Subject: Headphones for our electrostatic adapter

Hello,

We sell a high-voltage adapter to people who listen at home, and they have nothing good to plug into it. We need open-backed electrostatic stereo headphones that rest on the ears, with a headband and 2 m of cord. We expect to sell 240 sets a year.

The adapter's socket is fixed. It takes six 2.4 mm pins: one in the middle and five on an 11 mm circle, 67.5° apart with one wider gap. It gives each ear 150 to 230 V of bias and up to 300 V of signal. From 230 V of bias and 100 V of signal we want 90 dB at the ear. A 1 mm wire pushed into any opening must not reach bare live metal. Rooms run from 10 to 30 °C, with up to 95% humidity.

On a head 150 mm wide, each pad should press with 1.5 to 4.5 N. Ears sit 115 to 135 mm below the crown. The height should move with no more than 8 N and stay where it is put. Each cup should tilt 10° and swivel 15° either way from lying flat. Pads may be 80 mm across at most, and the set 250 g without cords.

People will open the band to 180 mm, twist a cup against its stop (allow 0.3 N m), tug a cord with 30 N and drop the set 1 m. Worn pads must come off without tools, and the sound units with a screwdriver. The set must go into our carrying box, 215 x 200 x 90 mm inside.

We aim for a works cost of €250 a set, with no more than €10,000 of tooling. The maker will be a small instrument firm with turning, casting, welding, milling, sheet work and assembly benches. It has outside suppliers for pressing, plastics, rubber, upholstery, plating and printed parts.

Regards,
Purchasing

## Design

**What the brief asks of the band and the film**

Opening the band to 180 mm is the largest regular load. I take 6 N at each pad for it. The electrical worst case is 230 V of bias on a damp film.

**The sound unit**

1. **A 0.3 mm gap each side of the film.** The driving pressure is ε₀ × bias × signal / gap² = 8.85e-12 × 230 × 100 / 0.0003² = 2.3 Pa, a ceiling of 101 dB. A 0.5 mm gap would cost 9 dB and leave almost nothing for losses. The stators' lacquer costs 0.5 dB at most.

2. **A 3.8 µm polyester film, 42 mm across where free, stretched to 17 N/m.** The bias pulls it onto a stator below 2ε₀V²a²/(2.405²d³) = 2.6 N/m, with a = 21 mm and d = 0.3 mm. Damp air slackens polyester; I estimate 8 N/m left at 95% humidity. The film's ring is brass, which grows with heat much as the film does.

3. **The rings set the gaps.** Each stator is 0.5 mm brass with 0.03 mm of lacquer on each face, and lies flush in a 0.56 mm seat in a laminate half. In a 0.5 mm seat it would stand 0.06 mm into the gap. The stack is half, ring, film, ring, half. One 0.3 mm ring carries the film, and the other presses on its coating and brings the bias. Separate spacers would add a tolerance to each gap.

4. **Live joints stay between the halves.** Only insulated leads come out, and resin shuts the tag channels. The four M2 screws are nylon because they pass through the live rings. A thin slack film on each side keeps out sweat.

**Pressing on the ears**

5. **Two splayed bows carry the band.** One 12 x 1 mm strip would be as stiff, but it would bear along one line of the crown. Two 6 x 1 mm bows, 9° off upright each way, spread the weight. With their sleeves they span about 66 mm at the crown, inside the 90 mm box.

6. **The bows are 1 mm thick.** Force = EI × spread / [R(πR²/2 + 4Rh + πh²)], with E = 193 GPa, I = 1 mm⁴ for the pair, R = 88.5 mm, and the pads h = 44 to 70 mm below the arc's centre. Spread by 50 to 54 mm to fit a 150 mm head, the band presses with 2.1 N (sliders out) to 3.5 N (in). Stiffness goes with thickness cubed, so 0.8 mm would give 1.1 N at the low end and 1.2 mm 6 N at the high end. At 6 N, even with the sliders out, the crown sees at most 6 × 158.5 / 2 mm³ = 475 MPa, which suits hard 301 stainless strip.

**One joint for height and swivel**

7. **A round rod slides and turns in a saddle.** A flat slide would need a separate swivel. The 3.5 mm rod does both, and one 1.5 mm pin in a closed window of the saddle ends both: 26 mm of travel and 20° each way.

8. **A leaf spring holds the height.** It presses the oiled rod with 6 N. Friction of 0.16 to 0.2 on two faces gives 1.9 to 2.4 N. A spring of 12.5 N would give up to 5 N, and the pull on a worn set would reach 10.5 N.

9. **The guide is long.** The pivots lie 24 mm off the rod, and at least 20 mm of rod stays guided. It locks only if the friction at its two ends adds up to 20/24, about 0.83; oiled steel stays well below that.

10. **The rod is bent by 15°.** The junction leans 5° at rest and turns about 13° more on a 150 mm head. The bend takes back 15° of those 18°, so the cup lies nearly flat in mid-range.

11. **The housing under the rod is laminate.** Two in steel would add about 24 g to a 228 g set and take it past 250 g.

**Cups, pads and cords**

12. **A 60 mm ABS cup.** A metal cup would need lining round the high voltage, and ABS stands a knock. With a 72 mm pad it keeps inside 80 mm.

13. **Only the cup and the pad need moulds.** The cup has no undercuts, and its side holes are drilled in a jig. With only €10,000 for tooling, flat pieces are cut from sheet, not stamped.

14. **A 2 m cord to each cup.** A single cord would take high-voltage leads over the band and past both sliding joints. Each cord is squeezed from 3.2 to 2.2 mm between a clamp and two teeth, with a crimped ferrule behind.

15. **The pad pulls off three hooks on the baffle.** Three screws then free the baffle and the capsule, which lifts out on its leads.

**How the pieces are made**

- Bows: laser cut from hard strip and rolled; plain arc, straight ends for the rivets.
- Yokes: laser cut, bent, polished; generous bend radii.
- Saddles: laser cut in mild steel and formed; the window is milled afterwards, because its sides flare.
- Leaf springs: laser cut and rolled.
- Rods: cut from wire, bent once, cross-drilled, blackened.
- Housings, baffles, cord clamps: cut from one 2 mm laminate sheet; through openings only.
- Junction plates and rivet strips: laser cut, tumbled, then nickelled or chromed.
- Capsule halves: milled in one set-up, so that face and seat agree within 0.02 mm.
- Stators, rings, grilles: laser cut; no burrs toward the film. The stators' tags are bent and their edges tumbled round, so that the coat doesn't thin there. The plater then lays on epoxy lacquer in an electric bath, and the tag's eye is scraped bare for the solder.
- Pivot screws: turned, with a thread relief.
- Leather sleeves: formed over a block and sewn; flat margins for the needle.
- Felt, gaskets and films: cut from sheet.
- Bought: plug, cord, rivets, spring pins, inserts, wave washers, ferrules, screws, nuts, resin, thread.

**Order of assembly**

1. Cement each stator into its half and pot its tag's channel.
2. Stretch the film, glue on its ring, coat and trim it.
3. Crimp the ferrule on the cord, thread the leads through the rear half and solder them while no film is near.
4. Lay in film and contact ring, screw the capsule shut, glue on the outer films and test.
5. Fit inserts, grille and felt to the cup; clamp the cord.
6. Add capsule, gasket and baffle.
7. Sew the sleeves round bows and padding, glue the crown pads under them, then rivet bows, housings, plates and strips.
8. Braze rod to yoke, finish them and press in the stop pin. Lay spring and rod on the housing, set the saddle over them and peen its tabs.
9. Grease the wave washers into the cup's pockets, slide the cup into the yoke, fit the pivot screws and pull on the pad.
10. Wire the plug; test insulation and polarity.

**Check against the brief**

- Socket: met on the given pin pattern; try the plug in a real socket.
- 90 dB: to be tested. I estimate 96 dB into a sealed ear. The open foam leaks, so bass will fall away somewhere below 120 to 300 Hz.
- Film at 95% humidity: to be tested.
- No bare live metal within reach: to be tested. A 1 mm wire can pierce the felt or the foam, then the slack film, and touch a stator. Bare brass there would miss the brief, so the stators are lacquered, hole walls included. At a cautious 20 kV/mm the coat holds 0.03 × 20,000 = 600 V, twice the signal's 300 V. But a wire may scratch it, so the stators must be tested with such a wire at full voltage.
- Pad force: met as drawn, 2.1 to 3.5 N at 150 mm. On a 125 mm head it falls to about 1.9 N even with the sliders in. The crown pads stiffen the band, so the force must be measured with them on.
- Ear height: not shown yet. As drawn it is about 112 to 137 mm on a 150 mm head. With the sleeves alone on the crown, the ear pads would reach up only to about 123 mm below it and sit some 8 mm low on the smallest heads. A higher stop would bring the cup against the junction plate. Instead an 11 mm felt pad under each sleeve lifts the band: 123 - 11 = 112 mm. The leaning rods give about 25 mm of upright travel from there; the 3 mm to spare at the top is for felt that sinks, but a crown that rises between the bows and a narrow head, which flattens the band less, may use it up. It must be tried on a small, narrow head, and the crown pads made thicker if it falls short.
- Height force: to be tested. Worn, and pulled down over the last 7 mm, I estimate up to 10.5 - 5 + 2.4 = 7.9 N with the 6 N leaf springs. That is too close to 8 N for a guessed friction, so the pull over those 7 mm must be measured. A dry rod is stiffer everywhere, so it must be kept oiled. The height stays put: at least 1.9 N of friction holds an earpiece that weighs under 1.2 N, half the set.
- Tilt and swivel: met, at least 14° and 20° on a 150 mm head. At the extremes the pad's soft rim just brushes the plate.
- Pad width: met, 72 mm.
- Mass: met as drawn, 228 g with the plug. The lead connectors add a little more, so the set must be weighed with them in.
- Box: met, about 190 x 171 x 72 mm with the sliders in.
- Opening to 180 mm: met, at most 475 MPa in the bows and about 105 MPa at the rod's pin hole. Full-hard 301 yields at about 965 MPa and the rod's S355 at 355 MPa.
- Twist of 0.3 N m, 30 N on the cord, 1 m drop: to be tested. I expect the clamp to hold 40 N or more.
- Pads off by hand: met, the foam stretches over hooks that stand out only 1.9 mm.
- Sound unit off with a screwdriver: missed in part. It lifts out of the cup, but its leads are soldered, so changing it takes a soldering iron. The leads need a shrouded connector in the cup, rated for the adapter's voltage; room for it has to be worked out.
- Cost and tooling: not costed. The two simple moulds, the tool-free flat parts and the like capsule halves serve them, but the parts and hours must be priced and both moulds quoted before release.

One more weak spot: the sleeves hold on the bows by friction and may creep a few millimetres after a knock. The inner sleeves must be glued to the padding, which the model doesn't show yet.

The model that follows doesn't yet have the lead connectors. Their absence endangers nobody, but your brief isn't met until they are in. The wire test on the lacquer holds up release, because someone could get a shock through a coat that fails.

design.py (build123d, millimetres) builds the pieces and their assembly, and ends with product, the parts list, where each made piece names the folder of its shop programs. Its other words: bodies: what moves as one, the first standing still; joins: how the copies of a body hold; joints: a tree, each at 0 in the pose drawn; flexible: thin and springy; stops: copies that meet at the end of a range; cables: drawn only; order: each copy with the way it comes from, and how far; show: about six seconds of the product at work; stands: false if it is held, hung or bolted down; yearly: how many are made in a year; spec: the ratings, loads, sizes and flows of such a product; tolerances: datums, sizes and fits that matter, by piece. Part 1 of 2:

FILE: design.py
"""Electrostatic on-ear headphones with a split headband."""
from math import asin, atan, cos, degrees, hypot, radians, sin, sqrt, tan

from build123d import *


SPAN = 184  # between the rods, at the plates' lower edges
HEIGHT = 160  # of those edges above the floor
LEAN = 5  # the plates lean in toward the crown
RAISED = (0, 2)
SWIVEL = (-8, 6)
TILT = (-9, -2)
SLIDE_STOPS, SWIVEL_STOPS, TILT_STOPS = (-20, 6), (-20, 20), (-43, 19)  # ends of travel, from the plain stance
CORD_HANG = ([66, 3, 56], [-55, 3, 67])  # the cords are 2 m long in use

# Slide rod
ROD_D = 3.5
ROD_TOP, ROD_NECK, ROD_LEG = 41, 6, 27  # straights: above and below the plate's edge, and after the bend
ROD_R, ROD_BEND, ROD_CHAMFER = 25, 15, 0.3
ROD_PLAY = 0.3
STOP_D, STOP_L, STOP_REACH = 1.5, 5, 3.6  # ISO 8752 spring pin, pointing outward from the rod: it ends both slide and swivel

# Junction: x fore and aft, y up, z outward from the rod's axis
PLATE_FOOT, PLATE_W, PLATE_HEAD = 29, 35, 13
PLATE_SHOULDER, PLATE_H, PLATE_R = 24, 38, 1.5
PLATE_T, HOUSING_T = 1.2, 2
HOUSING_FACE = -ROD_D / 2 - ROD_PLAY
PLATE_FACE = HOUSING_FACE - HOUSING_T
PLATE_BACK = PLATE_FACE - PLATE_T
HANG_D, HANG_Y = 1.2, 25  # the plate hangs by this hole in the plating bath
OIL_SLOT, OIL_Y = (5, 1.2), 3.6
RIVET_D, RIVET_HOLE, RIVET_PITCH = 1.6, 1.8, 8
RIVET_X, RIVET_Y = 11, 15  # the lower rivet of each pair
STRIP_W, STRIP_T = 5, 0.5
SADDLE_T, SADDLE_W, SADDLE_Y = 1.5, 13, 6
SADDLE_FOOT, SADDLE_TOP = 0.5, 39  # it guides the rod over 20 even when that is fully out, so the rod can't cock
SADDLE_R, SADDLE_BEND_R, SADDLE_SLOPE = 1.8, 1.2, 60
TAB_X, TAB_ROOT, TAB_W, TAB_PLAY = 10.5, 8.3, 6.4, 0.25
STAKE_W, STAKE_H = 3, 0.8  # the tabs' peened ends
# The stop pin runs in a gate, a closed window in the saddle's crest. Its sides flare, so that the pin lies flat on them at the swivel's ends
GATE_FOOT, GATE_L = SADDLE_Y + TAB_W / 2, SLIDE_STOPS[1] - SLIDE_STOPS[0] + STOP_D
STOP_Y = GATE_FOOT + STOP_D / 2 - SLIDE_STOPS[0]
LEAF_T, LEAF_W, LEAF_SPAN, LEAF_PLAY = 0.3, 5, 18.4, 0.3  # it lies between the tabs
LEAF_FREE = 9  # degrees more than fitted: 6 N on the oiled rod, 1.9 to 2.4 N to slide it
LEAF_RISE = -ROD_D / 2 - PLATE_FACE - LEAF_T
LEAF_R = (LEAF_SPAN**2 / 4 + LEAF_RISE**2) / (2 * LEAF_RISE)
LEAF_ARC = 2 * degrees(asin(LEAF_SPAN / 2 / LEAF_R))

# Headband. The two bows are the spring: 0.06 N a mm, or 2.1 to 3.5 N on a head 150 wide. They are drawn at rest.
BOW_W, BOW_T, BOW_END_R, SPLAY = 6, 1, 2, 9
BOW_TAIL, BOW_LEG = 3, 11.5  # straight below and above the lower rivet
BOW_LEAN = degrees(atan(tan(radians(LEAN)) * cos(radians(SPLAY))))
BOW_FOOT = SPAN / 2 + (HOUSING_FACE + BOW_T / 2) * cos(radians(LEAN)) - RIVET_Y * sin(radians(LEAN))
BOW_R = (BOW_FOOT - BOW_LEG * sin(radians(BOW_LEAN))) / cos(radians(BOW_LEAN))
SLEEVE_W, SLEEVE_MARGIN, SLEEVE_R, SLEEVE_SLOPE, LEATHER_T = 15, 1.6, 0.8, 50, 1
SLEEVE_START = 15  # degrees round the bow from level
PADDING_T = 3
CROWN_T, CROWN_W, CROWN_ARC, CROWN_END_R = 11, 12, 60, 5  # a pad under each sleeve lifts the band, so that the cups reach the ears of small heads
SEAM_R = BOW_R - PADDING_T / 2  # where the two leathers meet
SEAM_Y, STITCHES, THREAD_D = 6.2, 56, 0.4

# Yoke and pivots: x fore and aft, y up, z outward from the pivot axis
YOKE_W, YOKE_T, YOKE_R = 6.5, 1.5, 8.5
YOKE_REACH, YOKE_TAIL, YOKE_END_R = 15.5, 3, 1.5
POCKET_X, POCKET_D = 29, 5.7  # a pocket in the cup holds each wave washer on the axis while the yoke slides over it
INSERT_D, INSERT_L, FLANGE_D, FLANGE_T = 3, 4, 4.8, 0.5  # M2 heat-set insert, whose flange seats on the pocket's floor
WAVE_D, WAVE_BORE, WAVE_T, WAVE_H = 5.5, 2.8, 0.15, 0.8  # one wave, as fitted; 1.1 high when free
PIVOT_X = POCKET_X + FLANGE_T
YOKE_X = PIVOT_X + WAVE_H
YOKE_HOLE, SHOULDER_D, SHOULDER_LEAD = 2.9, 2.6, 0.15
SHOULDER_L = WAVE_H + YOKE_T
HEAD_D, HEAD_H, HEAD_R, SLOT_W, SLOT_DEEP = 4, 1.2, 0.7, 0.5, 0.6
PIVOT_M, PIVOT_PITCH, PIVOT_L = 2, 0.4, 4
RELIEF_D, RELIEF_W = 1.5, 1.1

# Cup, in the yoke's axes
CUP_D, CUP_BACK, CUP_R, WALL, DRAFT = 60, 8, 7, 2, 0.7
CUP_RIM = -11  # inside the pad
GRILLE_D, GRILLE_T, GRILLE_SEAT, GRILLE_HOLE, GRILLE_PITCH = 45, 0.8, 6.3, 2, 3.7
LEDGE_W, LEDGE_T = 1.5, 1.5
SEAT_PLAY = 0.2  # all round a cut piece in a moulded seat
SCREW_D, PILOT_D, SCREW_HOLE = 2.2, 1.85, 2.6
SCREW_R, SCREW_ANGLE, BOSS_D, BOSS_FLOOR = 26.5, 90, 4.6, 1.8
REST_R, REST_T = 22.5, 1.2  # the capsule rests on a rib at each boss
LUG_W, LUG_X = 6, 25.3  # the lugs round the inserts
CORD_D, CORD_Z = 3.2, 1.8
CORD_HOLE, CORD_MOUTH = 3.5, 4.5  # countersunk, so that the cord bends over no edge
CLAMP_Y, CLAMP_PITCH, CLAMP_W, CLAMP_T = -24.3, 10, 5.6, 2
TOOTH_T, TOOTH_PITCH, CORD_SQUEEZE = 1, 3, 1  # the clamp presses the cord onto two teeth
CLAMP_Z, TOOTH_Z = (CORD_Z + way * (CORD_D - CORD_SQUEEZE) / 2 for way in (-1, 1))
FERRULE_D, FERRULE_L, FERRULE_Y = 4.4, 4, CLAMP_Y + CLAMP_W / 2  # crimped on the jacket, it stops against the clamp
DAMPER_D, DAMPER_T = GRILLE_D - 2 * LEDGE_W, 2  # the felt fills the opening behind the grille
PAD_D, PAD_BACK, PAD_T, PAD_R = 72, -3.8, 19, 2
DISH_D, DISH_FLOOR_D, DISH_DEEP = 62, 34, 6  # sound passes through the open-cell floor
PAD_BORE = 59.6  # stretched over the cup and caught on the baffle's three hooks, so it pulls off
RECESS_W, RECESS_DEEP = 5, 2  # room in the pad for the screws' heads

# Capsule: half, ring, film, ring, half, screwed tight. The rings are the spacers, and each stator lies flush in its half
CAPSULE_D, CAPSULE_BORE, HALF_T, CAPSULE_BACK = 55.4, 36, 2.5, -3.4
NOTCH_W = 5.2  # round the cup's bosses
BOLT_M, BOLT_L, BOLT_HOLE, NUT_AF, NUT_H = 2, 8, 2.2, 4, 1.6  # nylon, since they pass through the live rings
BOLT_R = 23.5  # over 2 d from the laminate's rim, bore and notches, so that it doesn't crack
GAP = 0.3  # film to stator, and the rings' thickness
RING_D, RING_BORE, EAR_D = 46, 42, 6
LACQUER_T = 0.03  # all over the stators, whose sizes include it
STATOR_D, STATOR_T, STATOR_HOLE, STATOR_PITCH = 39, 0.5 + 2 * LACQUER_T, 1.6, 2.5  # 30% open, 17 pF between the stators
TAG_W, TAG_END, TAG_EYE, TAG_ANGLE = 3, 26.8, 1, 24
EYE_R = TAG_END - TAG_W / 2
JOGGLE_AT, JOGGLE, JOGGLE_R, JOGGLE_ANGLE = 19.7, 0.8, 0.5, 45  # takes the stator's tag clear of the ring
CHANNEL_W, CHANNEL_DEEP, LEAD_HOLE = 4, 1.5, 1.3  # tags and joints are shut in between the halves; only the leads come out
# The film is stretched 0.07% (17 N/m, 290 Hz) in air of 60% humidity, on a brass ring that grows with heat as it does.
# At 95% it keeps 8 N/m, and the bias would pull it in at 2.6. 100 V between the stators give 96 dB into a sealed ear; the foam leaks bass.
FILM_T = 0.0038
SWEAT_D, SWEAT_T = 42, 0.002  # one shuts each side of the capsule; it is crumpled and slack, but drawn flat
REAR_FACE = CAPSULE_BACK - HALF_T
FILM_Z = REAR_FACE - GAP - FILM_T
FRONT_FACE = FILM_Z - GAP
CAPSULE_FRONT = FRONT_FACE - HALF_T
GASKET_D, GASKET_BORE, GASKET_T = 46, 38, 3  # squeezed by a third: it holds the capsule, and parts its front from its back
GASKET_NOTCH = 4.2  # round the heads of the capsule's screws, which centre it
BAFFLE_D, BAFFLE_T, GUARD_HOLE, GUARD_PITCH = 60.2, 2, 3, 5  # a lid on the cup's rim
HOOK_R, HOOK_W = 32, 18  # for the pad
BAFFLE_Z = CUP_RIM - BAFFLE_T

# Six-pin electrostatic headphone plug: one pin in the middle and five on a circle, whose one wider gap keys it
# It mates with the adapter's 150 to 230 V socket; the middle pin keeps it out of the five-pin 580 V one.
PLUG_D, PLUG_L, BOOT_D, BOOT_L = 19, 24, 11, 12
PIN_D, PIN_L, PIN_ROOT, PIN_CIRCLE, PIN_STEP = 2.4, 10, 8, 11, 67.5
LEAD_D, PLUG_Y = 1, -54

UP = (Align.CENTER, Align.CENTER, Align.MIN)
DOWN = (Align.CENTER, Align.CENTER, Align.MAX)
SIDES = (0, 1)
RIVET_PAIRS = [Pos(way * RIVET_X, RIVET_Y) * Rot(0, 0, -way * SPLAY) for way in (-1, 1)]
RIVETS = [pair * Pos(0, y) for pair in RIVET_PAIRS for y in (0, RIVET_PITCH)]
SCREWS = PolarLocations(SCREW_R, 3, SCREW_ANGLE).local_locations
BOLTS = PolarLocations(BOLT_R, 4, 45).local_locations
CLAMP_SCREWS = [Pos(way * CLAMP_PITCH / 2, CLAMP_Y) for way in (-1, 1)]
PINS = [Pos(), *PolarLocations(PIN_CIRCLE / 2, 5, 90 - 2 * PIN_STEP, 5 * PIN_STEP).local_locations]


def polar(r, angle):
    return Vector(r * cos(radians(angle)), r * sin(radians(angle)))


def perforation(d, pitch, hole):
    """Staggered rows of holes that lie within a circle d."""
    n = int(d / pitch)
    spots = [((i + j % 2 / 2) * pitch, j * pitch * sqrt(3) / 2) for j in range(-n, n + 1) for i in range(-n, n + 1)]
    return [p for p in spots if hypot(*p) <= (d - hole) / 2]


def bent_strip(start, heading, moves, t):
    """Section of a strip t thick. From start, its middle line runs by moves: a length, or (degrees to the left, inside radius)."""
    at, stations = Vector(start), []
    for move in moves:
        if isinstance(move, tuple):
            angle, r = move[0], (move[1] + t / 2) * (1 if move[0] > 0 else -1)
            centre = at + polar(r, heading + 90)
            stations.append([(centre - polar(r, heading + 90 + angle * k), heading + angle * k) for k in (0, 0.5, 1)])
        else:
            stations.append([(at + polar(move * k, heading), heading) for k in (0, 1)])
        at, heading = stations[-1][-1]
    with BuildSketch() as section:
        with BuildLine():
            for run in stations:
                for way in (90, -90):
                    (Line if len(run) == 2 else ThreePointArc)(*(p + polar(t / 2, h + way) for p, h in run))
            for p, h in (stations[0][0], stations[-1][-1]):
                Line(p + polar(t / 2, h + 90), p + polar(t / 2, h - 90))
        make_face()
    return section.sketch


# Headband: about the centre of the bow's arc, x from ear to ear, z up
BOW_END = Rot(0, -BOW_LEAN, 0) * Pos(BOW_R, 0, -BOW_LEG)  # the lower rivet


def bow_strip():
    leg = BOW_TAIL + BOW_LEG
    return polar(BOW_R, BOW_LEAN) - polar(leg, 90 + BOW_LEAN), 90 + BOW_LEAN, [leg, (180 - 2 * BOW_LEAN, BOW_R - BOW_T / 2), leg], BOW_T


def make_bow():
    section = bent_strip(*bow_strip())
    with BuildPart() as bow:
        with BuildSketch(Plane.XZ):
            add(section)
        extrude(amount=BOW_W / 2, both=True)
        tips = bow.edges().filter_by(lambda e: abs(e.length - BOW_T) < 1e-6).sort_by(Axis.Z)[:4]
        fillet(tips, BOW_END_R)
        with Locations(*(Rot(0, 0, a) * BOW_END * Pos(0, 0, z) * Rot(0, 90, 0) for a in (0, 180) for z in (0, RIVET_PITCH))):
            Cylinder(RIVET_HOLE / 2, 2 * BOW_T, mode=Mode.SUBTRACT)
    return bow.part


def sleeve_section(way):
    """Hat section of one leather, (radius, y): way 1 arches over the bow, -1 under the padding."""
    sway, slope = 2 * SLEEVE_R + LEATHER_T, radians(SLEEVE_SLOPE)
    ramp = ((BOW_T + PADDING_T) / 2 - sway * (1 - cos(slope))) / sin(slope)
    crown = SLEEVE_W - 2 * (SLEEVE_MARGIN + sway * sin(slope) + ramp * cos(slope))
    flank = [SLEEVE_MARGIN, (-way * SLEEVE_SLOPE, SLEEVE_R), ramp, (way * SLEEVE_SLOPE, SLEEVE_R)]
    return bent_strip((SEAM_R + way * LEATHER_T / 2, -SLEEVE_W / 2), 90, [*flank, crown, *flank[::-1]], LEATHER_T)


SLEEVE_Z = SEAM_R * sin(radians(SLEEVE_START))


def make_sleeve(way):
    section = sleeve_section(way)
    with BuildPart() as sleeve:
        with BuildSketch():
            add(section)
        revolve(axis=Axis.Y, revolution_arc=-180)
        split(bisect_by=Plane.XY.offset(SLEEVE_Z))
    return sleeve.part


def make_outer_sleeve():
    return make_sleeve(1)


def make_inner_sleeve():
    return make_sleeve(-1)


PADDING_R = BOW_R - BOW_T / 2 - PADDING_T
PADDING_START = SLEEVE_START + 1


def padding_strip():
    return polar(PADDING_R + PADDING_T / 2, PADDING_START), 90 + PADDING_START, [(180 - 2 * PADDING_START, PADDING_R)], PADDING_T


def make_padding():
    section = bent_strip(*padding_strip())
    with BuildPart() as padding:
        with BuildSketch(Plane.XZ):
            add(section)
        extrude(amount=BOW_W / 2, both=True)
    return padding.part


def make_crown_pad():
    bore, start = PADDING_R - LEATHER_T - CROWN_T, 90 - CROWN_ARC / 2
    section = bent_strip(polar(bore + CROWN_T / 2, start), 90 + start, [(CROWN_ARC, bore)], CROWN_T)
    with BuildPart() as pad:
        with BuildSketch(Plane.XZ):
            add(section)
        extrude(amount=CROWN_W / 2, both=True)
        fillet(pad.edges().filter_by(Axis.Y).group_by(Axis.Z)[0], CROWN_END_R)
    return pad.part


def make_seam():
    """Saddle stitch: a loop of thread through both leathers at each stitch."""
    arc = 180 - 2 * PADDING_START
    pitch = radians(arc / STITCHES) * SEAM_R
    with BuildPart() as seam:
        with BuildSketch(Plane.XZ):
            with PolarLocations(SEAM_R, STITCHES, PADDING_START + arc / STITCHES / 2, arc):
                SlotOverall(pitch + THREAD_D / 2, 2 * LEATHER_T + THREAD_D, rotation=90)
                SlotOverall(pitch - 3 * THREAD_D / 2, 2 * LEATHER_T - THREAD_D, rotation=90, mode=Mode.SUBTRACT)
        extrude(amount=THREAD_D / 2, both=True)
    return seam.part


# Junction and slider
def junction_outline(slot):
    with BuildSketch() as outline:
        half = [(PLATE_FOOT / 2, 0), (PLATE_W / 2, PLATE_SHOULDER), (PLATE_HEAD / 2, PLATE_H)]
        Polygon(*half, *((-x, y) for x, y in half[::-1]), align=None)
        fillet(outline.vertices().group_by(Axis.Y)[1], 4 * PLATE_R)
        fillet(outline.vertices().group_by(Axis.Y)[0] + outline.vertices().group_by(Axis.Y)[-1], PLATE_R)
        with Locations(*RIVETS):
            Circle(RIVET_HOLE / 2, mode=Mode.SUBTRACT)
        with Locations((-TAB_X, SADDLE_Y), (TAB_X, SADDLE_Y)):
            Rectangle(slot, TAB_W + 2 * TAB_PLAY, mode=Mode.SUBTRACT)
    return outline.sketch


def make_junction_plate():
    outline = junction_outline(SADDLE_T + 2 * TAB_PLAY)
    with BuildPart() as plate:
        with BuildSketch():
            add(outline)
            with Locations((0, OIL_Y)):
                SlotOverall(*OIL_SLOT, mode=Mode.SUBTRACT)
            with Locations((0, HANG_Y)):
                Circle(HANG_D / 2, mode=Mode.SUBTRACT)
        extrude(amount=PLATE_T)
    return plate.part


def make_slider_housing():
    outline = junction_outline(SADDLE_T + 2 * SADDLE_BEND_R)
    with BuildPart() as housing:
        with BuildSketch():
            add(outline)
            with Locations((0, SADDLE_Y)):  # window for the leaf spring
                Rectangle(2 * TAB_X, LEAF_W + 2 * LEAF_PLAY, mode=Mode.SUBTRACT)
        extrude(amount=HOUSING_T)
    return housing.part


def make_rivet_strip():
    with BuildPart() as strip:
        with BuildSketch():
            SlotCenterToCenter(RIVET_PITCH + 1, STRIP_W, rotation=90)
            with GridLocations(0, RIVET_PITCH, 1, 2):
                Circle(RIVET_HOLE / 2, mode=Mode.SUBTRACT)
        extrude(amount=STRIP_T)
    return strip.part


def saddle_strip(staked):
    """From the tip of one tab over the rod to the tip of the other."""
    ridge, knee, slope = SADDLE_R + SADDLE_T / 2, SADDLE_BEND_R + SADDLE_T / 2, radians(SADDLE_SLOPE)
    ramp = (ROD_D / 2 - HOUSING_FACE - (ridge + knee) * (1 - cos(slope))) / sin(slope)
    flange = TAB_X - knee - (ridge + knee) * sin(slope) - ramp * cos(slope)
    tip = PLATE_BACK - (0 if staked else STAKE_W * STAKE_H / SADDLE_T)
    flank = [HOUSING_FACE - SADDLE_BEND_R - tip, (-90, SADDLE_BEND_R), flange, (SADDLE_SLOPE, SADDLE_BEND_R), ramp]
    return (-TAB_X, tip), 90, [*flank, (-2 * SADDLE_SLOPE, SADDLE_R), *flank[::-1]], SADDLE_T


def saddle_plan(spread):
    """The outline about the tabs' line, with each side spread by so much."""
    side, root = SADDLE_W / 2 + spread, TAB_ROOT + spread
    half = [(side, SADDLE_FOOT - SADDLE_Y), (root, -TAB_W / 2), (root, TAB_W / 2), (side, TAB_W / 2 + root - side), (side, SADDLE_TOP - SADDLE_Y)]
    with BuildSketch(mode=Mode.PRIVATE) as plan:
        Polygon(*half, *((-x, y) for x, y in half[::-1]), align=None)
        fillet(plan.vertices().group_by(Axis.Y)[-1], 1)
    return plan.sketch


def saddle_gate():
    """The room that the stop pin sweeps, from under the crest outward."""
    flare = radians(SWIVEL_STOPS[1])
    half = [(STOP_D / 2 / cos(flare) + z * tan(flare), z) for z in (SADDLE_R / 2, STOP_REACH)]
    with BuildPart() as gate:
        with BuildSketch(Plane.XZ.offset(SADDLE_Y - GATE_FOOT)):
            Polygon(*half, *((-x, z) for x, z in half[::-1]), align=None)
        extrude(amount=-GATE_L)
        fillet(gate.edges().group_by(Axis.Z)[1], STOP_D / 2)
    return gate.part


def make_guide_saddle(staked=True):
    section, gate = bent_strip(*saddle_strip(staked)), saddle_gate()
    with BuildPart() as saddle:
        with BuildSketch(Plane.XZ) as profile:
            add(section)
            if staked:
                with Locations(*((way * TAB_X, PLATE_BACK - STAKE_H / 2) for way in (-1, 1))):
                    Rectangle(STAKE_W, STAKE_H)
                fillet(profile.vertices().group_by(Axis.Y)[0], STAKE_H / 2)
        extrude(amount=SADDLE_TOP, both=True)
        with BuildSketch():  # narrowed to the tabs
            Rectangle(3 * TAB_X, TAB_W)
            add(saddle_plan(0))
        extrude(amount=TAB_X, both=True, mode=Mode.INTERSECT)
        add(gate, mode=Mode.SUBTRACT)
    return saddle.part


def leaf_strip():
    return polar(LEAF_R + LEAF_T / 2, 90 - LEAF_ARC / 2) + (0, LEAF_RISE - LEAF_R), 180 - LEAF_ARC / 2, [(LEAF_ARC, LEAF_R)], LEAF_T


def make_leaf_spring():
    section = bent_strip(*leaf_strip())
    with BuildPart() as leaf:
        with BuildSketch(Plane.XZ):
            add(section)
        extrude(amount=LEAF_W / 2, both=True)
    return leaf.part


ROD_KNEE = Pos(0, -ROD_NECK, -ROD_R) * Rot(ROD_BEND, 0, 0) * Pos(0, 0, ROD_R)
ROD_END = ROD_KNEE * Pos(0, -ROD_LEG, 0)

def make_slide_rod():
    with BuildPart() as rod:
        with BuildLine():
            Line((0, ROD_TOP, 0), (0, -ROD_NECK, 0))
            TangentArc((0, -ROD_NECK, 0), ROD_KNEE.position, tangent=(0, -1, 0))
            Line(ROD_KNEE.position, ROD_END.position)
        with BuildSketch(Plane.XZ.offset(-ROD_TOP)):
            Circle(ROD_D / 2)
        sweep()
        chamfer(rod.faces().filter_by(GeomType.PLANE).edges(), ROD_CHAMFER)
        with Locations((0, STOP_Y)):
            Cylinder(STOP_D / 2, 2 * ROD_D, mode=Mode.SUBTRACT)
    return rod.part


def yoke_strip():
    leg, back = YOKE_TAIL + YOKE_REACH - YOKE_T - YOKE_R, 2 * (YOKE_X - YOKE_R)
    return (YOKE_X + YOKE_T / 2, -YOKE_TAIL), 90, [leg, (90, YOKE_R), back, (90, YOKE_R), leg], YOKE_T


def make_yoke():
    section = bent_strip(*yoke_strip())
    with BuildPart() as yoke:
        with BuildSketch(Plane.XZ):
            add(section)
        extrude(amount=YOKE_W / 2, both=True)
        fillet(yoke.edges().filter_by(Axis.X).group_by(Axis.Z)[0], YOKE_END_R)
        Cylinder(YOKE_HOLE / 2, 3 * YOKE_X, rotation=(0, 90, 0), mode=Mode.SUBTRACT)
    return yoke.part


def make_pivot_screw():
    """z = 0 is the shoulder's face, which seats on the insert."""
    with BuildPart() as screw:
        with Locations((0, 0, SHOULDER_L)):
            Cylinder(HEAD_D / 2, HEAD_H, align=UP)
        fillet(screw.edges().group_by(Axis.Z)[-1], HEAD_R)
        Cylinder(SHOULDER_D / 2, SHOULDER_L, align=UP)
        chamfer(screw.edges().group_by(Axis.Z)[0], SHOULDER_LEAD)
        Cylinder(RELIEF_D / 2, RELIEF_W, align=DOWN)
        with Locations((0, 0, -RELIEF_W)):
            Cylinder(PIVOT_M / 2, PIVOT_L - RELIEF_W, align=DOWN)
        chamfer(screw.edges().group_by(Axis.Z)[0], (PIVOT_M - RELIEF_D) / 2)
        with Locations((0, 0, SHOULDER_L + HEAD_H)):
            Box(2 * HEAD_D, SLOT_W, 2 * SLOT_DEEP, mode=Mode.SUBTRACT)
    return screw.part

# Earpiece
def cup_flank(inset):
    """The cup's drafted wall and round shoulder, inset from its skin: points and arc, from the rim."""
    centre = Vector(CUP_D / 2 - CUP_R, CUP_BACK - CUP_R)
    start = centre + polar(CUP_R - inset, DRAFT)
    rim = Vector(start.X + (start.Y - CUP_RIM) * tan(radians(DRAFT)), CUP_RIM)
    return rim, start, centre


def cup_room():
    """The hollow of the cup, with its bosses and the opening behind the grille."""
    rim, start, centre = cup_flank(WALL)
    roof, bore = GRILLE_SEAT - LEDGE_T, GRILLE_D / 2 - LEDGE_W
    end = centre + polar(CUP_R - WALL, degrees(asin((roof - centre.Y) / (CUP_R - WALL))))
    with BuildPart() as room:
        with BuildSketch(Plane.XZ):
            with BuildLine():
                Polyline(end, (bore, roof), (bore, GRILLE_SEAT), (0, GRILLE_SEAT), (0, CUP_RIM), rim, start)
                RadiusArc(start, end, WALL - CUP_R)
            make_face()
        revolve()
        bosses = [(p, CUP_RIM) for p in SCREWS] + [(p * Rot(0, 0, -90), CLAMP_Z) for p in CLAMP_SCREWS]
        for place, z in bosses:
            with BuildSketch(Plane(Pos(0, 0, z) * place)):
                SlotCenterPoint((BOSS_D / 2, 0), (0, 0), BOSS_D)
            extrude(amount=roof - z, taper=-DRAFT, mode=Mode.SUBTRACT)
        with BuildSketch(Plane.XY.offset(-LUG_W / 2)):  # lugs
            with PolarLocations(LUG_X + LUG_W / 2, 2):
                RectangleRounded(LUG_W, LUG_W, 1)
        extrude(amount=roof + LUG_W / 2, taper=-DRAFT, mode=Mode.SUBTRACT)
        with BuildSketch(Plane.XY.offset(CAPSULE_BACK)):  # rests
            with PolarLocations(REST_R, len(SCREWS), SCREW_ANGLE):
                Rectangle(SCREW_R - REST_R, REST_T, align=(Align.MIN, Align.CENTER))
        extrude(amount=roof - CAPSULE_BACK, taper=-DRAFT, mode=Mode.SUBTRACT)
        with Locations(*((0, CLAMP_Y + way * TOOTH_PITCH / 2, TOOTH_Z) for way in (-1, 1))):
            Box(CLAMP_PITCH, TOOTH_T, roof - TOOTH_Z, align=UP, mode=Mode.SUBTRACT)
        for place, z in bosses:
            deep = centre.Y + sqrt((CUP_R - BOSS_FLOOR) ** 2 - (place.position.length - centre.X) ** 2) - z
            with Locations(Pos(0, 0, z) * place):
                Cone(PILOT_D / 2, PILOT_D / 2 - deep * tan(radians(DRAFT)), deep, align=UP)
    return room.part


def make_cup(drilled=True):
    rim, start, centre = cup_flank(0)
    top, room = centre + (0, CUP_R), cup_room()
    with BuildPart() as cup:
        with BuildSketch(Plane.XZ):
            with BuildLine():
                Polyline(top, (GRILLE_D / 2, CUP_BACK), (GRILLE_D / 2, GRILLE_SEAT), (0, GRILLE_SEAT), (0, CUP_RIM), rim, start)
                RadiusArc(start, top, -CUP_R)
            make_face()
        revolve()
        add(room, mode=Mode.SUBTRACT)
        with BuildSketch(*(Plane(Rot(0, 0, a) * Pos(POCKET_X, 0) * Rot(0, 90 - DRAFT, 0)) for a in (0, 180))):  # the washers' pockets, open to the back
            SlotCenterPoint((-CUP_BACK / 2, 0), (0, 0), POCKET_D)
        extrude(amount=WALL, mode=Mode.SUBTRACT)
        if drilled:
            Cylinder(INSERT_D / 2, 2 * CUP_D, rotation=(0, 90, 0), mode=Mode.SUBTRACT)
            with Locations(Pos(0, -CUP_D / 2, CORD_Z) * Rot(90, 0, 0)):
                CounterSinkHole(CORD_HOLE / 2, CORD_MOUTH / 2, 1.5 * WALL, 90)
    return cup.part


def make_grille():
    with BuildPart() as grille:
        with BuildSketch():
            Circle(GRILLE_D / 2 - SEAT_PLAY)
            with Locations(*perforation(GRILLE_D - LEDGE_W, GRILLE_PITCH, GRILLE_HOLE)):
                Circle(GRILLE_HOLE / 2, mode=Mode.SUBTRACT)
        extrude(amount=GRILLE_T)
    return grille.part


def make_cord_clamp():
    with BuildPart() as clamp:
        with BuildSketch():
            SlotCenterToCenter(CLAMP_PITCH, CLAMP_W)
            with GridLocations(CLAMP_PITCH, 0, 2, 1):
                Circle(SCREW_HOLE / 2, mode=Mode.SUBTRACT)
        extrude(amount=CLAMP_T)
    return clamp.part


STATOR_PLACE = Rot(0, 0, TAG_ANGLE - 90)  # in its capsule half
LEAD_HOLES = [polar(EYE_R, way * TAG_ANGLE - 90) for way in (1, -1, 0)]  # rear stator, front stator, bias


def make_capsule_half():
    """z = 0 is the face that bears on the ring. Two like halves make a capsule."""
    with BuildPart() as half:
        with BuildSketch():
            Circle(CAPSULE_D / 2)
            with Locations(*SCREWS):
                SlotCenterPoint((NOTCH_W, 0), (0, 0), NOTCH_W, mode=Mode.SUBTRACT)
            Circle(CAPSULE_BORE / 2, mode=Mode.SUBTRACT)
            with Locations(*BOLTS):
                Circle(BOLT_HOLE / 2, mode=Mode.SUBTRACT)
            with Locations(*LEAD_HOLES):
                Circle(LEAD_HOLE / 2, mode=Mode.SUBTRACT)
        extrude(amount=HALF_T)
        Cylinder(STATOR_D / 2 + SEAT_PLAY, STATOR_T, align=UP, mode=Mode.SUBTRACT)
        with BuildSketch():  # a channel for the stator's tag, and a well for the joint of the bias lead
            with Locations(STATOR_PLACE):
                Rectangle(CAPSULE_D, CHANNEL_W, align=(Align.MIN, Align.CENTER))
            with Locations(LEAD_HOLES[2]):
                SlotCenterPoint((0, -CHANNEL_W), (0, 0), CHANNEL_W)
        extrude(amount=CHANNEL_DEEP, mode=Mode.SUBTRACT)
    return half.part


def tag_strip():
    root, sway, slope = STATOR_D / 2 - 1, 2 * JOGGLE_R + STATOR_T, radians(JOGGLE_ANGLE)
    ramp = (JOGGLE - sway * (1 - cos(slope))) / sin(slope)
    tail = TAG_END - JOGGLE_AT - sway * sin(slope) - ramp * cos(slope)
    return (root, STATOR_T / 2), 0, [JOGGLE_AT - root, (JOGGLE_ANGLE, JOGGLE_R), ramp, (-JOGGLE_ANGLE, JOGGLE_R), tail], STATOR_T


def stator_disc():
    with BuildSketch() as disc:
        Circle(STATOR_D / 2)
        with Locations(*perforation(CAPSULE_BORE, STATOR_PITCH, STATOR_HOLE)):
            Circle(STATOR_HOLE / 2, mode=Mode.SUBTRACT)
    return disc.sketch


def make_stator():
    disc, tag = stator_disc(), bent_strip(*tag_strip())
    with BuildPart() as stator:
        extrude(disc, STATOR_T)
        with BuildSketch(Plane.XZ):
            add(tag)
        extrude(amount=TAG_W / 2, both=True)
        with Locations((EYE_R, 0)):
            Cylinder(TAG_EYE / 2, HALF_T, align=UP, mode=Mode.SUBTRACT)
    return stator.part


def make_potting():
    """Resin, struck off flush, shuts the tag's channel where the ring crosses it."""
    tag = bent_strip(*tag_strip())
    with BuildPart() as potting:
        with Locations((JOGGLE_AT, 0)):
            Box(RING_D / 2 - JOGGLE_AT, CHANNEL_W, CHANNEL_DEEP, align=(Align.MIN, Align.CENTER, Align.MIN))
        with BuildSketch(Plane.XZ):
            add(tag)
        extrude(amount=TAG_W / 2, both=True, mode=Mode.SUBTRACT)
    return potting.part


def ring_outline():
    with BuildSketch() as outline:
        Circle(RING_D / 2)
        with Locations(*BOLTS):
            SlotCenterPoint((-EAR_D / 2, 0), (0, 0), EAR_D)
            Circle(BOLT_HOLE / 2, mode=Mode.SUBTRACT)
    return outline.sketch


def make_diaphragm_ring():
    outline = ring_outline()
    with BuildPart() as ring:
        extrude(outline, GAP)
        Hole(RING_BORE / 2)
    return ring.part


def make_contact_ring():
    """It lies loose on the film's coating until the capsule is screwed shut, so its lead is soldered away from the film."""
    outline = ring_outline()
    with BuildPart() as ring:
        with BuildSketch():
            add(outline)
            Rectangle(TAG_W, TAG_END, align=(Align.CENTER, Align.MAX))
            with Locations((0, -EYE_R)):
                Circle(TAG_EYE / 2, mode=Mode.SUBTRACT)
        extrude(amount=GAP)
        Hole(RING_BORE / 2)
    return ring.part


def make_diaphragm():
    outline = ring_outline()
    with BuildPart() as film:
        extrude(outline, FILM_T)
    return film.part


def make_sweat_film():
    with BuildPart() as film:
        Cylinder(SWEAT_D / 2, SWEAT_T, align=UP)
    return film.part


def make_gasket():
    with BuildPart() as gasket:
        Cylinder(GASKET_D / 2, GASKET_T, align=UP)
        Hole(GASKET_BORE / 2)
        with Locations(*BOLTS):
            Hole(GASKET_NOTCH / 2)
    return gasket.part


def make_damping_disc():
    with BuildPart() as disc:
        Cylinder(DAMPER_D / 2, DAMPER_T, align=UP)
    return disc.part


def hooks():
    with BuildSketch() as ears:
        with Locations(*SCREWS):
            Rectangle(HOOK_W, HOOK_W)
        Circle(HOOK_R, mode=Mode.INTERSECT)
        fillet(ears.vertices(), 1)
    return ears.sketch


def make_baffle():
    ears = hooks()
    with BuildPart() as baffle:
        with BuildSketch():
            Circle(BAFFLE_D / 2)
            add(ears)
            with Locations(*perforation(GASKET_BORE, GUARD_PITCH, GUARD_HOLE)):
                Circle(GUARD_HOLE / 2, mode=Mode.SUBTRACT)
            with Locations(*SCREWS):
                Circle(SCREW_HOLE / 2, mode=Mode.SUBTRACT)
        extrude(amount=BAFFLE_T)
    return baffle.part


def make_pad():
    front, bore, ears = PAD_BACK - PAD_T, PAD_BORE / 2, hooks()
    lip, floor = (DISH_D / 2, front), (DISH_FLOOR_D / 2, front + DISH_DEEP)
    with BuildPart() as pad:
        with BuildSketch(Plane.XZ) as section:
            with BuildLine():
                Polyline(floor, (0, front + DISH_DEEP), (0, BAFFLE_Z), (bore, BAFFLE_Z), (bore, PAD_BACK), (PAD_D / 2, PAD_BACK), (PAD_D / 2, front), lip)
                TangentArc(floor, lip, tangent=(1, 0))
            make_face()
            fillet(section.vertices().group_by(Axis.X)[-1], PAD_R)
            fillet(section.vertices().group_by(Axis.Y)[0].sort_by(Axis.X)[0], 2 * PAD_R)
            with Locations((SCREW_R, BAFFLE_Z)):
                RectangleRounded(RECESS_W, 2 * RECESS_DEEP, 1, mode=Mode.SUBTRACT)
        revolve()
        with BuildSketch(Plane.XY.offset(BAFFLE_Z)):
            add(ears)
        extrude(amount=BAFFLE_T, mode=Mode.SUBTRACT)
    return pad.part


# Bought parts
def make_rivet():
    head, high = 1.75 * RIVET_D, 0.6 * RIVET_D
    with BuildPart() as rivet:
        with BuildSketch(Plane.XZ):
            with BuildLine():
                Polyline((head / 2, 0), (RIVET_D / 2, 0), (RIVET_D / 2, -RIVET_GRIP), (head / 2, -RIVET_GRIP))
                TangentArc((0, high), (head / 2, 0), tangent=(1, 0))
                TangentArc((0, -RIVET_GRIP - high), (head / 2, -RIVET_GRIP), tangent=(1, 0))
                Line((0, high), (0, -RIVET_GRIP - high))
            make_face()
        revolve()
    return rivet.part


def make_ring(d, bore, length):
    with BuildPart() as ring:
        Cylinder(d / 2, length, align=UP)
        Hole(bore / 2)
    return ring.part


def make_insert():
    with BuildPart() as insert:
        Cylinder(FLANGE_D / 2, FLANGE_T, align=DOWN)
        Cylinder(INSERT_D / 2, INSERT_L, align=DOWN)
        Hole(PIVOT_M / 2)
    return insert.part


def make_stop_pin():
    wall, slot = 0.3, 0.2
    with BuildPart() as pin:
        Cylinder(STOP_D / 2, STOP_L, align=DOWN)
        chamfer(pin.edges().filter_by(GeomType.CIRCLE), wall / 2)
        Hole(STOP_D / 2 - wall)
        Box(slot, STOP_D, STOP_L, align=(Align.CENTER, Align.MIN, Align.MAX), mode=Mode.SUBTRACT)
    return pin.part


def make_capsule_screw():
    head, high = 3.8, 1.3
    with BuildPart() as screw:
        Cylinder(head / 2, high, align=UP)
        Cylinder(BOLT_M / 2, BOLT_L, align=DOWN)
        with Locations((0, 0, high)):
            Box(head, SLOT_W, 2 * SLOT_DEEP, mode=Mode.SUBTRACT)
    return screw.part


def make_capsule_nut():
    with BuildPart() as nut:
        with BuildSketch():
            RegularPolygon(NUT_AF / 2, 6, major_radius=False, rotation=30)
        extrude(amount=NUT_H)
        Hole(BOLT_M / 2)
    return nut.part


def make_wave_washer():
    def rim(d):
        return Edge.make_spline([polar(d / 2, a) + (0, 0, (WAVE_H - WAVE_T) * (d / WAVE_D * cos(radians(a))) ** 2) for a in range(0, 360, 10)], periodic=True)
    with BuildPart() as washer:
        extrude(Face.make_surface_from_curves(rim(WAVE_BORE), rim(WAVE_D)), WAVE_T, dir=(0, 0, 1))
    return washer.part


def make_tapping_screw(length):
    head, high, point = 4.2, 1.8, 1.8
    with BuildPart() as screw:
        Cylinder(head / 2, high, align=UP)
        fillet(screw.edges().group_by(Axis.Z)[-1], 0.8)
        with Locations((0, 0, high)):
            Box(2.2, 0.5, 2, mode=Mode.SUBTRACT)
            Box(0.5, 2.2, 2, mode=Mode.SUBTRACT)
        Cylinder(SCREW_D / 2, length - point, align=DOWN)
        with Locations((0, 0, -length)):
            Cone(0.2, SCREW_D / 2, point, align=UP)
    return screw.part


def make_plug():
    with BuildPart() as plug:
        Cylinder(PLUG_D / 2, PLUG_L, align=DOWN)
        fillet(plug.edges().filter_by(GeomType.CIRCLE), 1)
        with Locations((0, 0, -PLUG_L)):
            Cone(BOOT_D / 2, PLUG_D / 2 - 2, BOOT_L, align=DOWN)
        with Locations(*PINS):
            Hole(PIN_D / 2, PIN_ROOT)
    return plug.part


def make_plug_pin():
    with BuildPart() as pin:
        with Locations((0, 0, -PIN_ROOT)):
            Cylinder(PIN_D / 2, PIN_ROOT + PIN_L, align=UP)
        fillet(pin.edges().group_by(Axis.Z)[-1], 1)
    return pin.part


# Places
RIVET_GRIP = BOW_T + HOUSING_T + PLATE_T + STRIP_T
FLIP = Rot(0, 180, 0)
JUNCTION = [Rot(0, 0, 180 * s) * Pos(SPAN / 2, 0, HEIGHT) * Rot(0, -LEAN, 0) * Plane.YZ.location for s in SIDES]
ROD = [JUNCTION[s] * Pos(0, RAISED[s]) * Rot(0, SWIVEL[s], 0) for s in SIDES]
YOKE = [rod * ROD_END * Pos(0, YOKE_W / 2, -ROD_D / 2 - YOKE_REACH) for rod in ROD]
CUP = [YOKE[s] * Rot(TILT[s], 0, 0) for s in SIDES]
PIVOTS = [cup * Rot(0, way, 0) * Pos(0, 0, PIVOT_X) for cup in CUP for way in (-90, 90)]
HALVES = [cup * place for cup in CUP for place in (Pos(0, 0, REAR_FACE), Pos(0, 0, FRONT_FACE) * FLIP)]
BOW_BASE = (JUNCTION[0] * Pos(0, RIVET_Y, HOUSING_FACE + BOW_T / 2)).position.Z
BOWS = [Pos(0, way * RIVET_X, BOW_BASE) * Rot(-way * SPLAY, 0, 0) * Pos(0, 0, -BOW_END.position.Z) for way in (-1, 1)]
PLUG = Pos(0, PLUG_Y, PLUG_D / 2) * Rot(90, 0, 0)

if __name__ == "__main__":
    bow, padding, outer, inner, seam = make_bow(), make_padding(), make_outer_sleeve(), make_inner_sleeve(), make_seam()
    crown = make_crown_pad()
    plate, housing, strip, rivet = make_junction_plate(), make_slider_housing(), make_rivet_strip(), make_rivet()
    saddle, leaf, rod, yoke, pivot = make_guide_saddle(), make_leaf_spring(), make_slide_rod(), make_yoke(), make_pivot_screw()
    stop, wave, insert, ferrule = make_stop_pin(), make_wave_washer(), make_insert(), make_ring(FERRULE_D, CORD_D, FERRULE_L)
    cup, grille, clamp, damper, baffle, pad = make_cup(), make_grille(), make_cord_clamp(), make_damping_disc(), make_baffle(), make_pad()
    half, stator, ring, film, sweat = make_capsule_half(), make_stator(), make_diaphragm_ring(), make_diaphragm(), make_sweat_film()
    contact, potting, bolt, nut, gasket = make_contact_ring(), make_potting(), make_capsule_screw(), make_capsule_nut(), make_gasket()
    long_screw, short_screw, plug, pin = make_tapping_screw(9.5), make_tapping_screw(6.5), make_plug(), make_plug_pin()

    assembly = Compound(children=[
        *[b * bow for b in BOWS],  # Bow
        *[b * padding for b in BOWS],  # Padding
        *[b * outer for b in BOWS],  # Outer sleeve
        *[b * inner for b in BOWS],  # Inner sleeve
        *[b * crown for b in BOWS],  # Crown pad
        *[b * Pos(0, y) * seam for b in BOWS for y in (-SEAM_Y, SEAM_Y)],  # Seam
        *[j * Pos(0, 0, PLATE_BACK) * plate for j in JUNCTION],  # Junction plate
        *[j * Pos(0, 0, PLATE_FACE) * housing for j in JUNCTION],  # Slider housing
        *[j * p * Pos(0, RIVET_PITCH / 2, PLATE_BACK - STRIP_T) * strip for j in JUNCTION for p in RIVET_PAIRS],  # Rivet strip
        *[j * p * Pos(0, 0, HOUSING_FACE + BOW_T) * rivet for j in JUNCTION for p in RIVETS],  # Rivet
        *[j * Pos(0, SADDLE_Y) * saddle for j in JUNCTION],  # Guide saddle
        *[j * Pos(0, SADDLE_Y, PLATE_FACE) * leaf for j in JUNCTION],  # Leaf spring
        *[r * rod for r in ROD],  # Slide rod
        *[r * Pos(0, STOP_Y, STOP_REACH) * stop for r in ROD],  # Stop pin
        *[y * yoke for y in YOKE],  # Yoke
        *[p * pivot for p in PIVOTS],  # Pivot screw
        *[p * Rot(0, 0, 90) * wave for p in PIVOTS],  # Wave washer
        *[p * insert for p in PIVOTS],  # Insert
        *[c * cup for c in CUP],  # Cup
        *[c * Pos(0, 0, GRILLE_SEAT) * grille for c in CUP],  # Grille
        *[c * Pos(0, CLAMP_Y, CLAMP_Z - CLAMP_T) * clamp for c in CUP],  # Cord clamp
        *[c * p * Pos(0, 0, CLAMP_Z - CLAMP_T) * FLIP * short_screw for c in CUP for p in CLAMP_SCREWS],  # Clamp screw
        *[c * Pos(0, FERRULE_Y, CORD_Z) * Rot(-90, 0, 0) * ferrule for c in CUP],  # Cord ferrule
        *[c * Pos(0, 0, GRILLE_SEAT - DAMPER_T) * damper for c in CUP],  # Damping disc
        *[h * half for h in HALVES],  # Capsule half
        *[h * STATOR_PLACE * stator for h in HALVES],  # Stator
        *[h * STATOR_PLACE * potting for h in HALVES],  # Potting
        *[h * Pos(0, 0, HALF_T) * sweat for h in HALVES],  # Sweat film
        *[c * Pos(0, 0, REAR_FACE - GAP) * ring for c in CUP],  # Diaphragm ring
        *[c * Pos(0, 0, FILM_Z) * film for c in CUP],  # Diaphragm
        *[c * Pos(0, 0, FRONT_FACE) * contact for c in CUP],  # Contact ring
        *[c * p * Pos(0, 0, CAPSULE_FRONT) * FLIP * bolt for c in CUP for p in BOLTS],  # Capsule screw
        *[c * p * Pos(0, 0, CAPSULE_BACK) * nut for c in CUP for p in BOLTS],  # Capsule nut
        *[c * Pos(0, 0, CAPSULE_FRONT - SWEAT_T - GASKET_T) * gasket for c in CUP],  # Gasket
        *[c * Pos(0, 0, BAFFLE_Z) * baffle for c in CUP],  # Baffle
        *[c * p * Pos(0, 0, BAFFLE_Z) * FLIP * long_screw for c in CUP for p in SCREWS],  # Baffle screw
        *[c * pad for c in CUP],  # Pad
        PLUG * plug,  # Plug-1
        *[PLUG * p * pin for p in PINS],  # Plug pin
    ])


def at(place, *point):
    return [round(v, 3) for v in (place * Pos(*point)).position]


def toward(place, *direction):
    return [round(v, 5) for v in (place * Pos(*direction)).position - place.position]


def copies(name, side, each=1):
    return [f"{name}-{side * each + k + 1}" for k in range(each)]


def made(name, material, finish, **more):
    return {name: {"folder": name.lower().replace(" ", "_"), "material": material, "finish": finish, **more}}


HAND = ("right", "left")
OUTWARD, INWARD = (0, 0, 1), (0, 0, -1)


def bodies(s):
    one = ("Cup", "Grille", "Cord clamp", "Cord ferrule", "Damping disc", "Diaphragm ring", "Diaphragm", "Contact ring", "Gasket", "Baffle", "Pad")
    two = ("Pivot screw", "Wave washer", "Insert", "Clamp screw", "Capsule half", "Stator", "Potting", "Sweat film")
    counts = ((one, 1), (two, 2), (["Baffle screw"], 3), (["Capsule screw", "Capsule nut"], 4))
    return {f"{HAND[s]} slider": copies("Slide rod", s) + copies("Stop pin", s) + copies("Yoke", s),
            f"{HAND[s]} cup": [c for names, each in counts for name in names for c in copies(name, s, each)]}

def joins(s):
    n = s + 1
    return [[f"Outer sleeve-{n}", f"Inner sleeve-{n}", "sew"],
            *([seam, f"{leather} sleeve-{n}", "sew"] for seam in copies("Seam", s, 2) for leather in ("Outer", "Inner")),
            [f"Padding-{n}", f"Bow-{n}", "glue"],
            [f"Crown pad-{n}", f"Inner sleeve-{n}", "glue"],
            [f"Guide saddle-{n}", f"Junction plate-{n}", "stake"],
            [f"Slide rod-{n}", f"Yoke-{n}", "solder"],  # silver-brazed with a torch
            [f"Stop pin-{n}", f"Slide rod-{n}", "press"],
            *([insert, f"Cup-{n}", "press"] for insert in copies("Insert", s, 2)),  # melted in, and held by its knurl
            *([screw, insert, "glue"] for screw, insert in zip(copies("Pivot screw", s, 2), copies("Insert", s, 2))),  # thread lock, of a kind that is safe on ABS
            [f"Grille-{n}", f"Cup-{n}", "glue"],
            [f"Damping disc-{n}", f"Grille-{n}", "glue"],
            # each stator is pressed home on its milled seat, and then cemented round its edge
            *([part, half, "glue"] for name in ("Stator", "Potting", "Sweat film") for part, half in zip(copies(name, s, 2), copies("Capsule half", s, 2))),
            [f"Diaphragm ring-{n}", f"Diaphragm-{n}", "glue"],
            [f"Pad-{n}", f"Baffle-{n}", "snap"]]


def joints(s):
    n = s + 1
    return [{"name": f"{HAND[s]} height", "type": "turn-slide", "on": "headband", "moves": f"{HAND[s]} slider", "at": at(JUNCTION[s], 0, SADDLE_Y), "axis": toward(JUNCTION[s], 0, 1),
             "range": {"slide": [end - RAISED[s] for end in SLIDE_STOPS], "turn": [end - SWIVEL[s] for end in SWIVEL_STOPS]},
             "holds_by": [f"Leaf spring-{n}", f"Slide rod-{n}"]},
            {"name": f"{HAND[s]} tilt", "type": "hinge", "on": f"{HAND[s]} slider", "moves": f"{HAND[s]} cup", "at": at(CUP[s], 0, 0), "axis": toward(CUP[s], 1, 0),
             "range": [end - TILT[s] for end in TILT_STOPS], "holds_by": [f"Wave washer-{2 * n}", f"Yoke-{n}"]}]


def stops(s):
    n = s + 1
    return [*({"joint": f"{HAND[s]} height.slide", "at": end - RAISED[s], "between": [f"Stop pin-{n}", f"Guide saddle-{n}"]} for end in SLIDE_STOPS),
            *({"joint": f"{HAND[s]} height.turn", "at": end - SWIVEL[s], "between": [f"Stop pin-{n}", f"Guide saddle-{n}"]} for end in SWIVEL_STOPS),
            {"joint": f"{HAND[s]} tilt", "at": TILT_STOPS[0] - TILT[s], "between": [f"Cup-{n}", f"Yoke-{n}"]},
            {"joint": f"{HAND[s]} tilt", "at": TILT_STOPS[1] - TILT[s], "between": [f"Cup-{n}", f"Slide rod-{n}"]}]


def cables(s):
    """The cord from its ferrule to the plug, and its three leads, to the stators and the contact ring. Each lies in a loop, so the capsule lifts out."""
    def on_cup(point, direction):
        return [f"{HAND[s]} cup", at(CUP[s], *point), toward(CUP[s], *direction)]
    out, end = 1 - 2 * s, (0, FERRULE_Y + FERRULE_L, CORD_Z)
    cord = [on_cup(end, (0, -1, 0)), on_cup((0, -CUP_D / 2 - 1, CORD_Z), (0, -1, 0)), ["headband", CORD_HANG[s], [-out * 0.25, 0, -1]],
            ["headband", [out * 25, 3, CORD_D + 8], [-out, 0, -0.3]], ["headband", at(PLUG, out * CORD_D / 2, 0, -PLUG_L - BOOT_L), toward(PLUG, *OUTWARD)]]  # in the plug each lead has its own pin
    tags, leads, loop = (REAR_FACE + JOGGLE + STATOR_T, FRONT_FACE - JOGGLE, FILM_Z), [], REST_R - 2 * LEAD_D
    for hole, tag, hand, swing in zip(LEAD_HOLES, tags, (1, -1, 1), (65, 65, 45)):
        bight = polar(loop, hand * swing - 90) + (0, 0, CORD_Z - LEAD_D)
        back = hole * loop / EYE_R + (0, 0, CAPSULE_BACK + LEAD_D)
        leads.append([on_cup(end, (hand, 2, 0)), on_cup(bight, INWARD), on_cup(back, (-hand, -1, 0)),
                      on_cup(hole + (0, 0, CAPSULE_BACK + LEAD_D / 2), INWARD), on_cup(hole + (0, 0, tag), INWARD)])
    return [{"d": CORD_D, "finish": "black rubber", "through": cord}, *({"d": LEAD_D, "finish": "black plastic", "through": lead} for lead in leads)]


def put(names, place, direction, travel=30):
    return {"put": names, "from": toward(place, *direction), "travel": travel}


def band_steps(s):
    return [{"group": f"band {s + 1}", "steps": [
        {"put": copies("Bow", s)}, put(copies("Padding", s), BOWS[s], INWARD, 110), put(copies("Inner sleeve", s), BOWS[s], INWARD, 110),
        put(copies("Outer sleeve", s), BOWS[s], OUTWARD, 90), {"put": copies("Seam", s, 2), "in_place": "threaded"},
        put(copies("Crown pad", s), BOWS[s], INWARD)]},
        put([f"@band {s + 1}"], BOWS[s], OUTWARD)]


def junction_steps(s):
    return [*(put(names, JUNCTION[s], INWARD) for names in (copies("Slider housing", s), copies("Junction plate", s), copies("Rivet strip", s, 2))),
            put(copies("Rivet", s, 4), JUNCTION[s], OUTWARD)]


def slider_steps(s):
    return [put(copies("Leaf spring", s), JUNCTION[s], OUTWARD),
            {"group": f"{HAND[s]} fork", "steps": [{"put": copies("Yoke", s)}, put(copies("Slide rod", s), YOKE[s], OUTWARD), put(copies("Stop pin", s), ROD[s], OUTWARD)]},
            put([f"@{HAND[s]} fork"], JUNCTION[s], OUTWARD), put(copies("Guide saddle", s), JUNCTION[s], OUTWARD)]


def earpiece_steps(s):
    cup, pivots = CUP[s], PIVOTS[2 * s:2 * s + 2]
    halves, stators, pottings, films = (copies(name, s, 2) for name in ("Capsule half", "Stator", "Potting", "Sweat film"))
    return [*({"group": halves[k].lower(), "steps": [
                {"put": [halves[k]]}, put([stators[k]], HALVES[2 * s + k], INWARD), {"put": [pottings[k]], "in_place": "poured"}]} for k in (0, 1)),
            {"group": f"{HAND[s]} film", "steps": [{"put": copies("Diaphragm", s)}, put(copies("Diaphragm ring", s), cup, OUTWARD)]},
            {"group": f"{HAND[s]} capsule", "steps": [  # the leads are threaded through the rear half and soldered before any film goes in
                {"put": ["@" + halves[0].lower()]},
                *(put(names, cup, INWARD) for names in ([f"@{HAND[s]} film"], copies("Contact ring", s), ["@" + halves[1].lower()], copies("Capsule screw", s, 4))),
                put(copies("Capsule nut", s, 4), cup, OUTWARD), put(films[:1], cup, OUTWARD), put(films[1:], cup, INWARD)]},
            {"group": f"{HAND[s]} earpiece", "steps": [  # the cord is threaded from inside, and clamped while the tested capsule lies by on its leads
                {"put": copies("Cup", s)}, *(put([c], p, OUTWARD) for c, p in zip(copies("Insert", s, 2), pivots)),
                put(copies("Grille", s), cup, OUTWARD),
                *(put(names, cup, INWARD) for names in (copies("Damping disc", s), copies("Cord ferrule", s), copies("Cord clamp", s), copies("Clamp screw", s, 2),
                                                        [f"@{HAND[s]} capsule"], copies("Gasket", s), copies("Baffle", s), copies("Baffle screw", s, 3))),
                *(put([c], p, OUTWARD) for c, p in zip(copies("Wave washer", s, 2), pivots))]},  # grease keeps them in their pockets
            put([f"@{HAND[s]} earpiece"], YOKE[s], INWARD), *(put([c], p, OUTWARD) for c, p in zip(copies("Pivot screw", s, 2), pivots)),
            put(copies("Pad", s), cup, INWARD)]


PLUG_NAME = "six-pin electrostatic headphone plug, 230 V bias"
product = {
    "name": "Electrostatic on-ear headphones",
    "yearly": 240,  # twenty sets a month
    "pieces": {
        **made("Bow", "stainless spring steel 301", "stainless steel"),
        **made("Padding", "felt", "dark grey felt"),
        **made("Outer sleeve", "leather", "#222228 leather"),
        **made("Inner sleeve", "leather", "#222228 leather"),
        **made("Crown pad", "felt", "dark grey felt"),
        **made("Junction plate", "structural steel S355", "nickel"),
        **made("Slider housing", "phenolic laminate", "black plastic"),
        **made("Rivet strip", "stainless steel 304", "chrome"),
        **made("Guide saddle", "mild steel S235", "blackened steel", set=True),
        **made("Leaf spring", "stainless spring steel 301", "stainless steel", flexible=True),
        **made("Slide rod", "structural steel S355", "blackened steel"),
        **made("Yoke", "stainless spring steel 301", "polished stainless steel"),
        **made("Pivot screw", "stainless steel 303", "stainless steel",
               threads=[{"male": True, "d": PIVOT_M, "pitch": PIVOT_PITCH, "from": [0, 0, -RELIEF_W], "to": [0, 0, -PIVOT_L]}]),
        **made("Cup", "ABS", "#c6c6c4 plastic"),
        **made("Grille", "aluminium 5052-H32", "#74767c anodised aluminium"),
        **made("Cord clamp", "phenolic laminate", "black plastic"),
        **made("Damping disc", "felt", "black felt"),
        **made("Capsule half", "phenolic laminate", "black plastic"),
        **made("Stator", "brass C260", "black plastic"),  # epoxy lacquer all over, hole walls included; only the tag's eye is scraped bare
        **made("Diaphragm ring", "brass C260", "brass"),
        **made("Contact ring", "brass C260", "brass"),
        **made("Diaphragm", "PET", "dark grey plastic", flexible=True),  # its front has a coating of 1000 megohms a square, which holds the charge
        **made("Sweat film", "PET", "clear", flexible=True),
        **made("Gasket", "foam", "black foam"),  # closed-cell
        **made("Baffle", "phenolic laminate", "black plastic"),
        **made("Pad", "foam", "#6c6c72 foam"),
        "Seam": {"bought": "polyester sewing thread 0.4", "material": "fabric", "finish": "#c4c4c8 fabric", "grams": 0.1},
        "Rivet": {"bought": f"RIVET {RIVET_D}x{RIVET_GRIP:g}"},
        "Wave washer": {"bought": "single-wave spring washer 2.8 x 5.5 x 0.15, for 2.6 mm shaft, 11 N", "material": "spring steel", "finish": "bright steel", "grams": 0.02, "flexible": True},
        "Stop pin": {"bought": f"slotted spring pin ISO 8752 {STOP_D} x {STOP_L}", "material": "spring steel", "finish": "blackened steel", "grams": 0.04, "flexible": True},
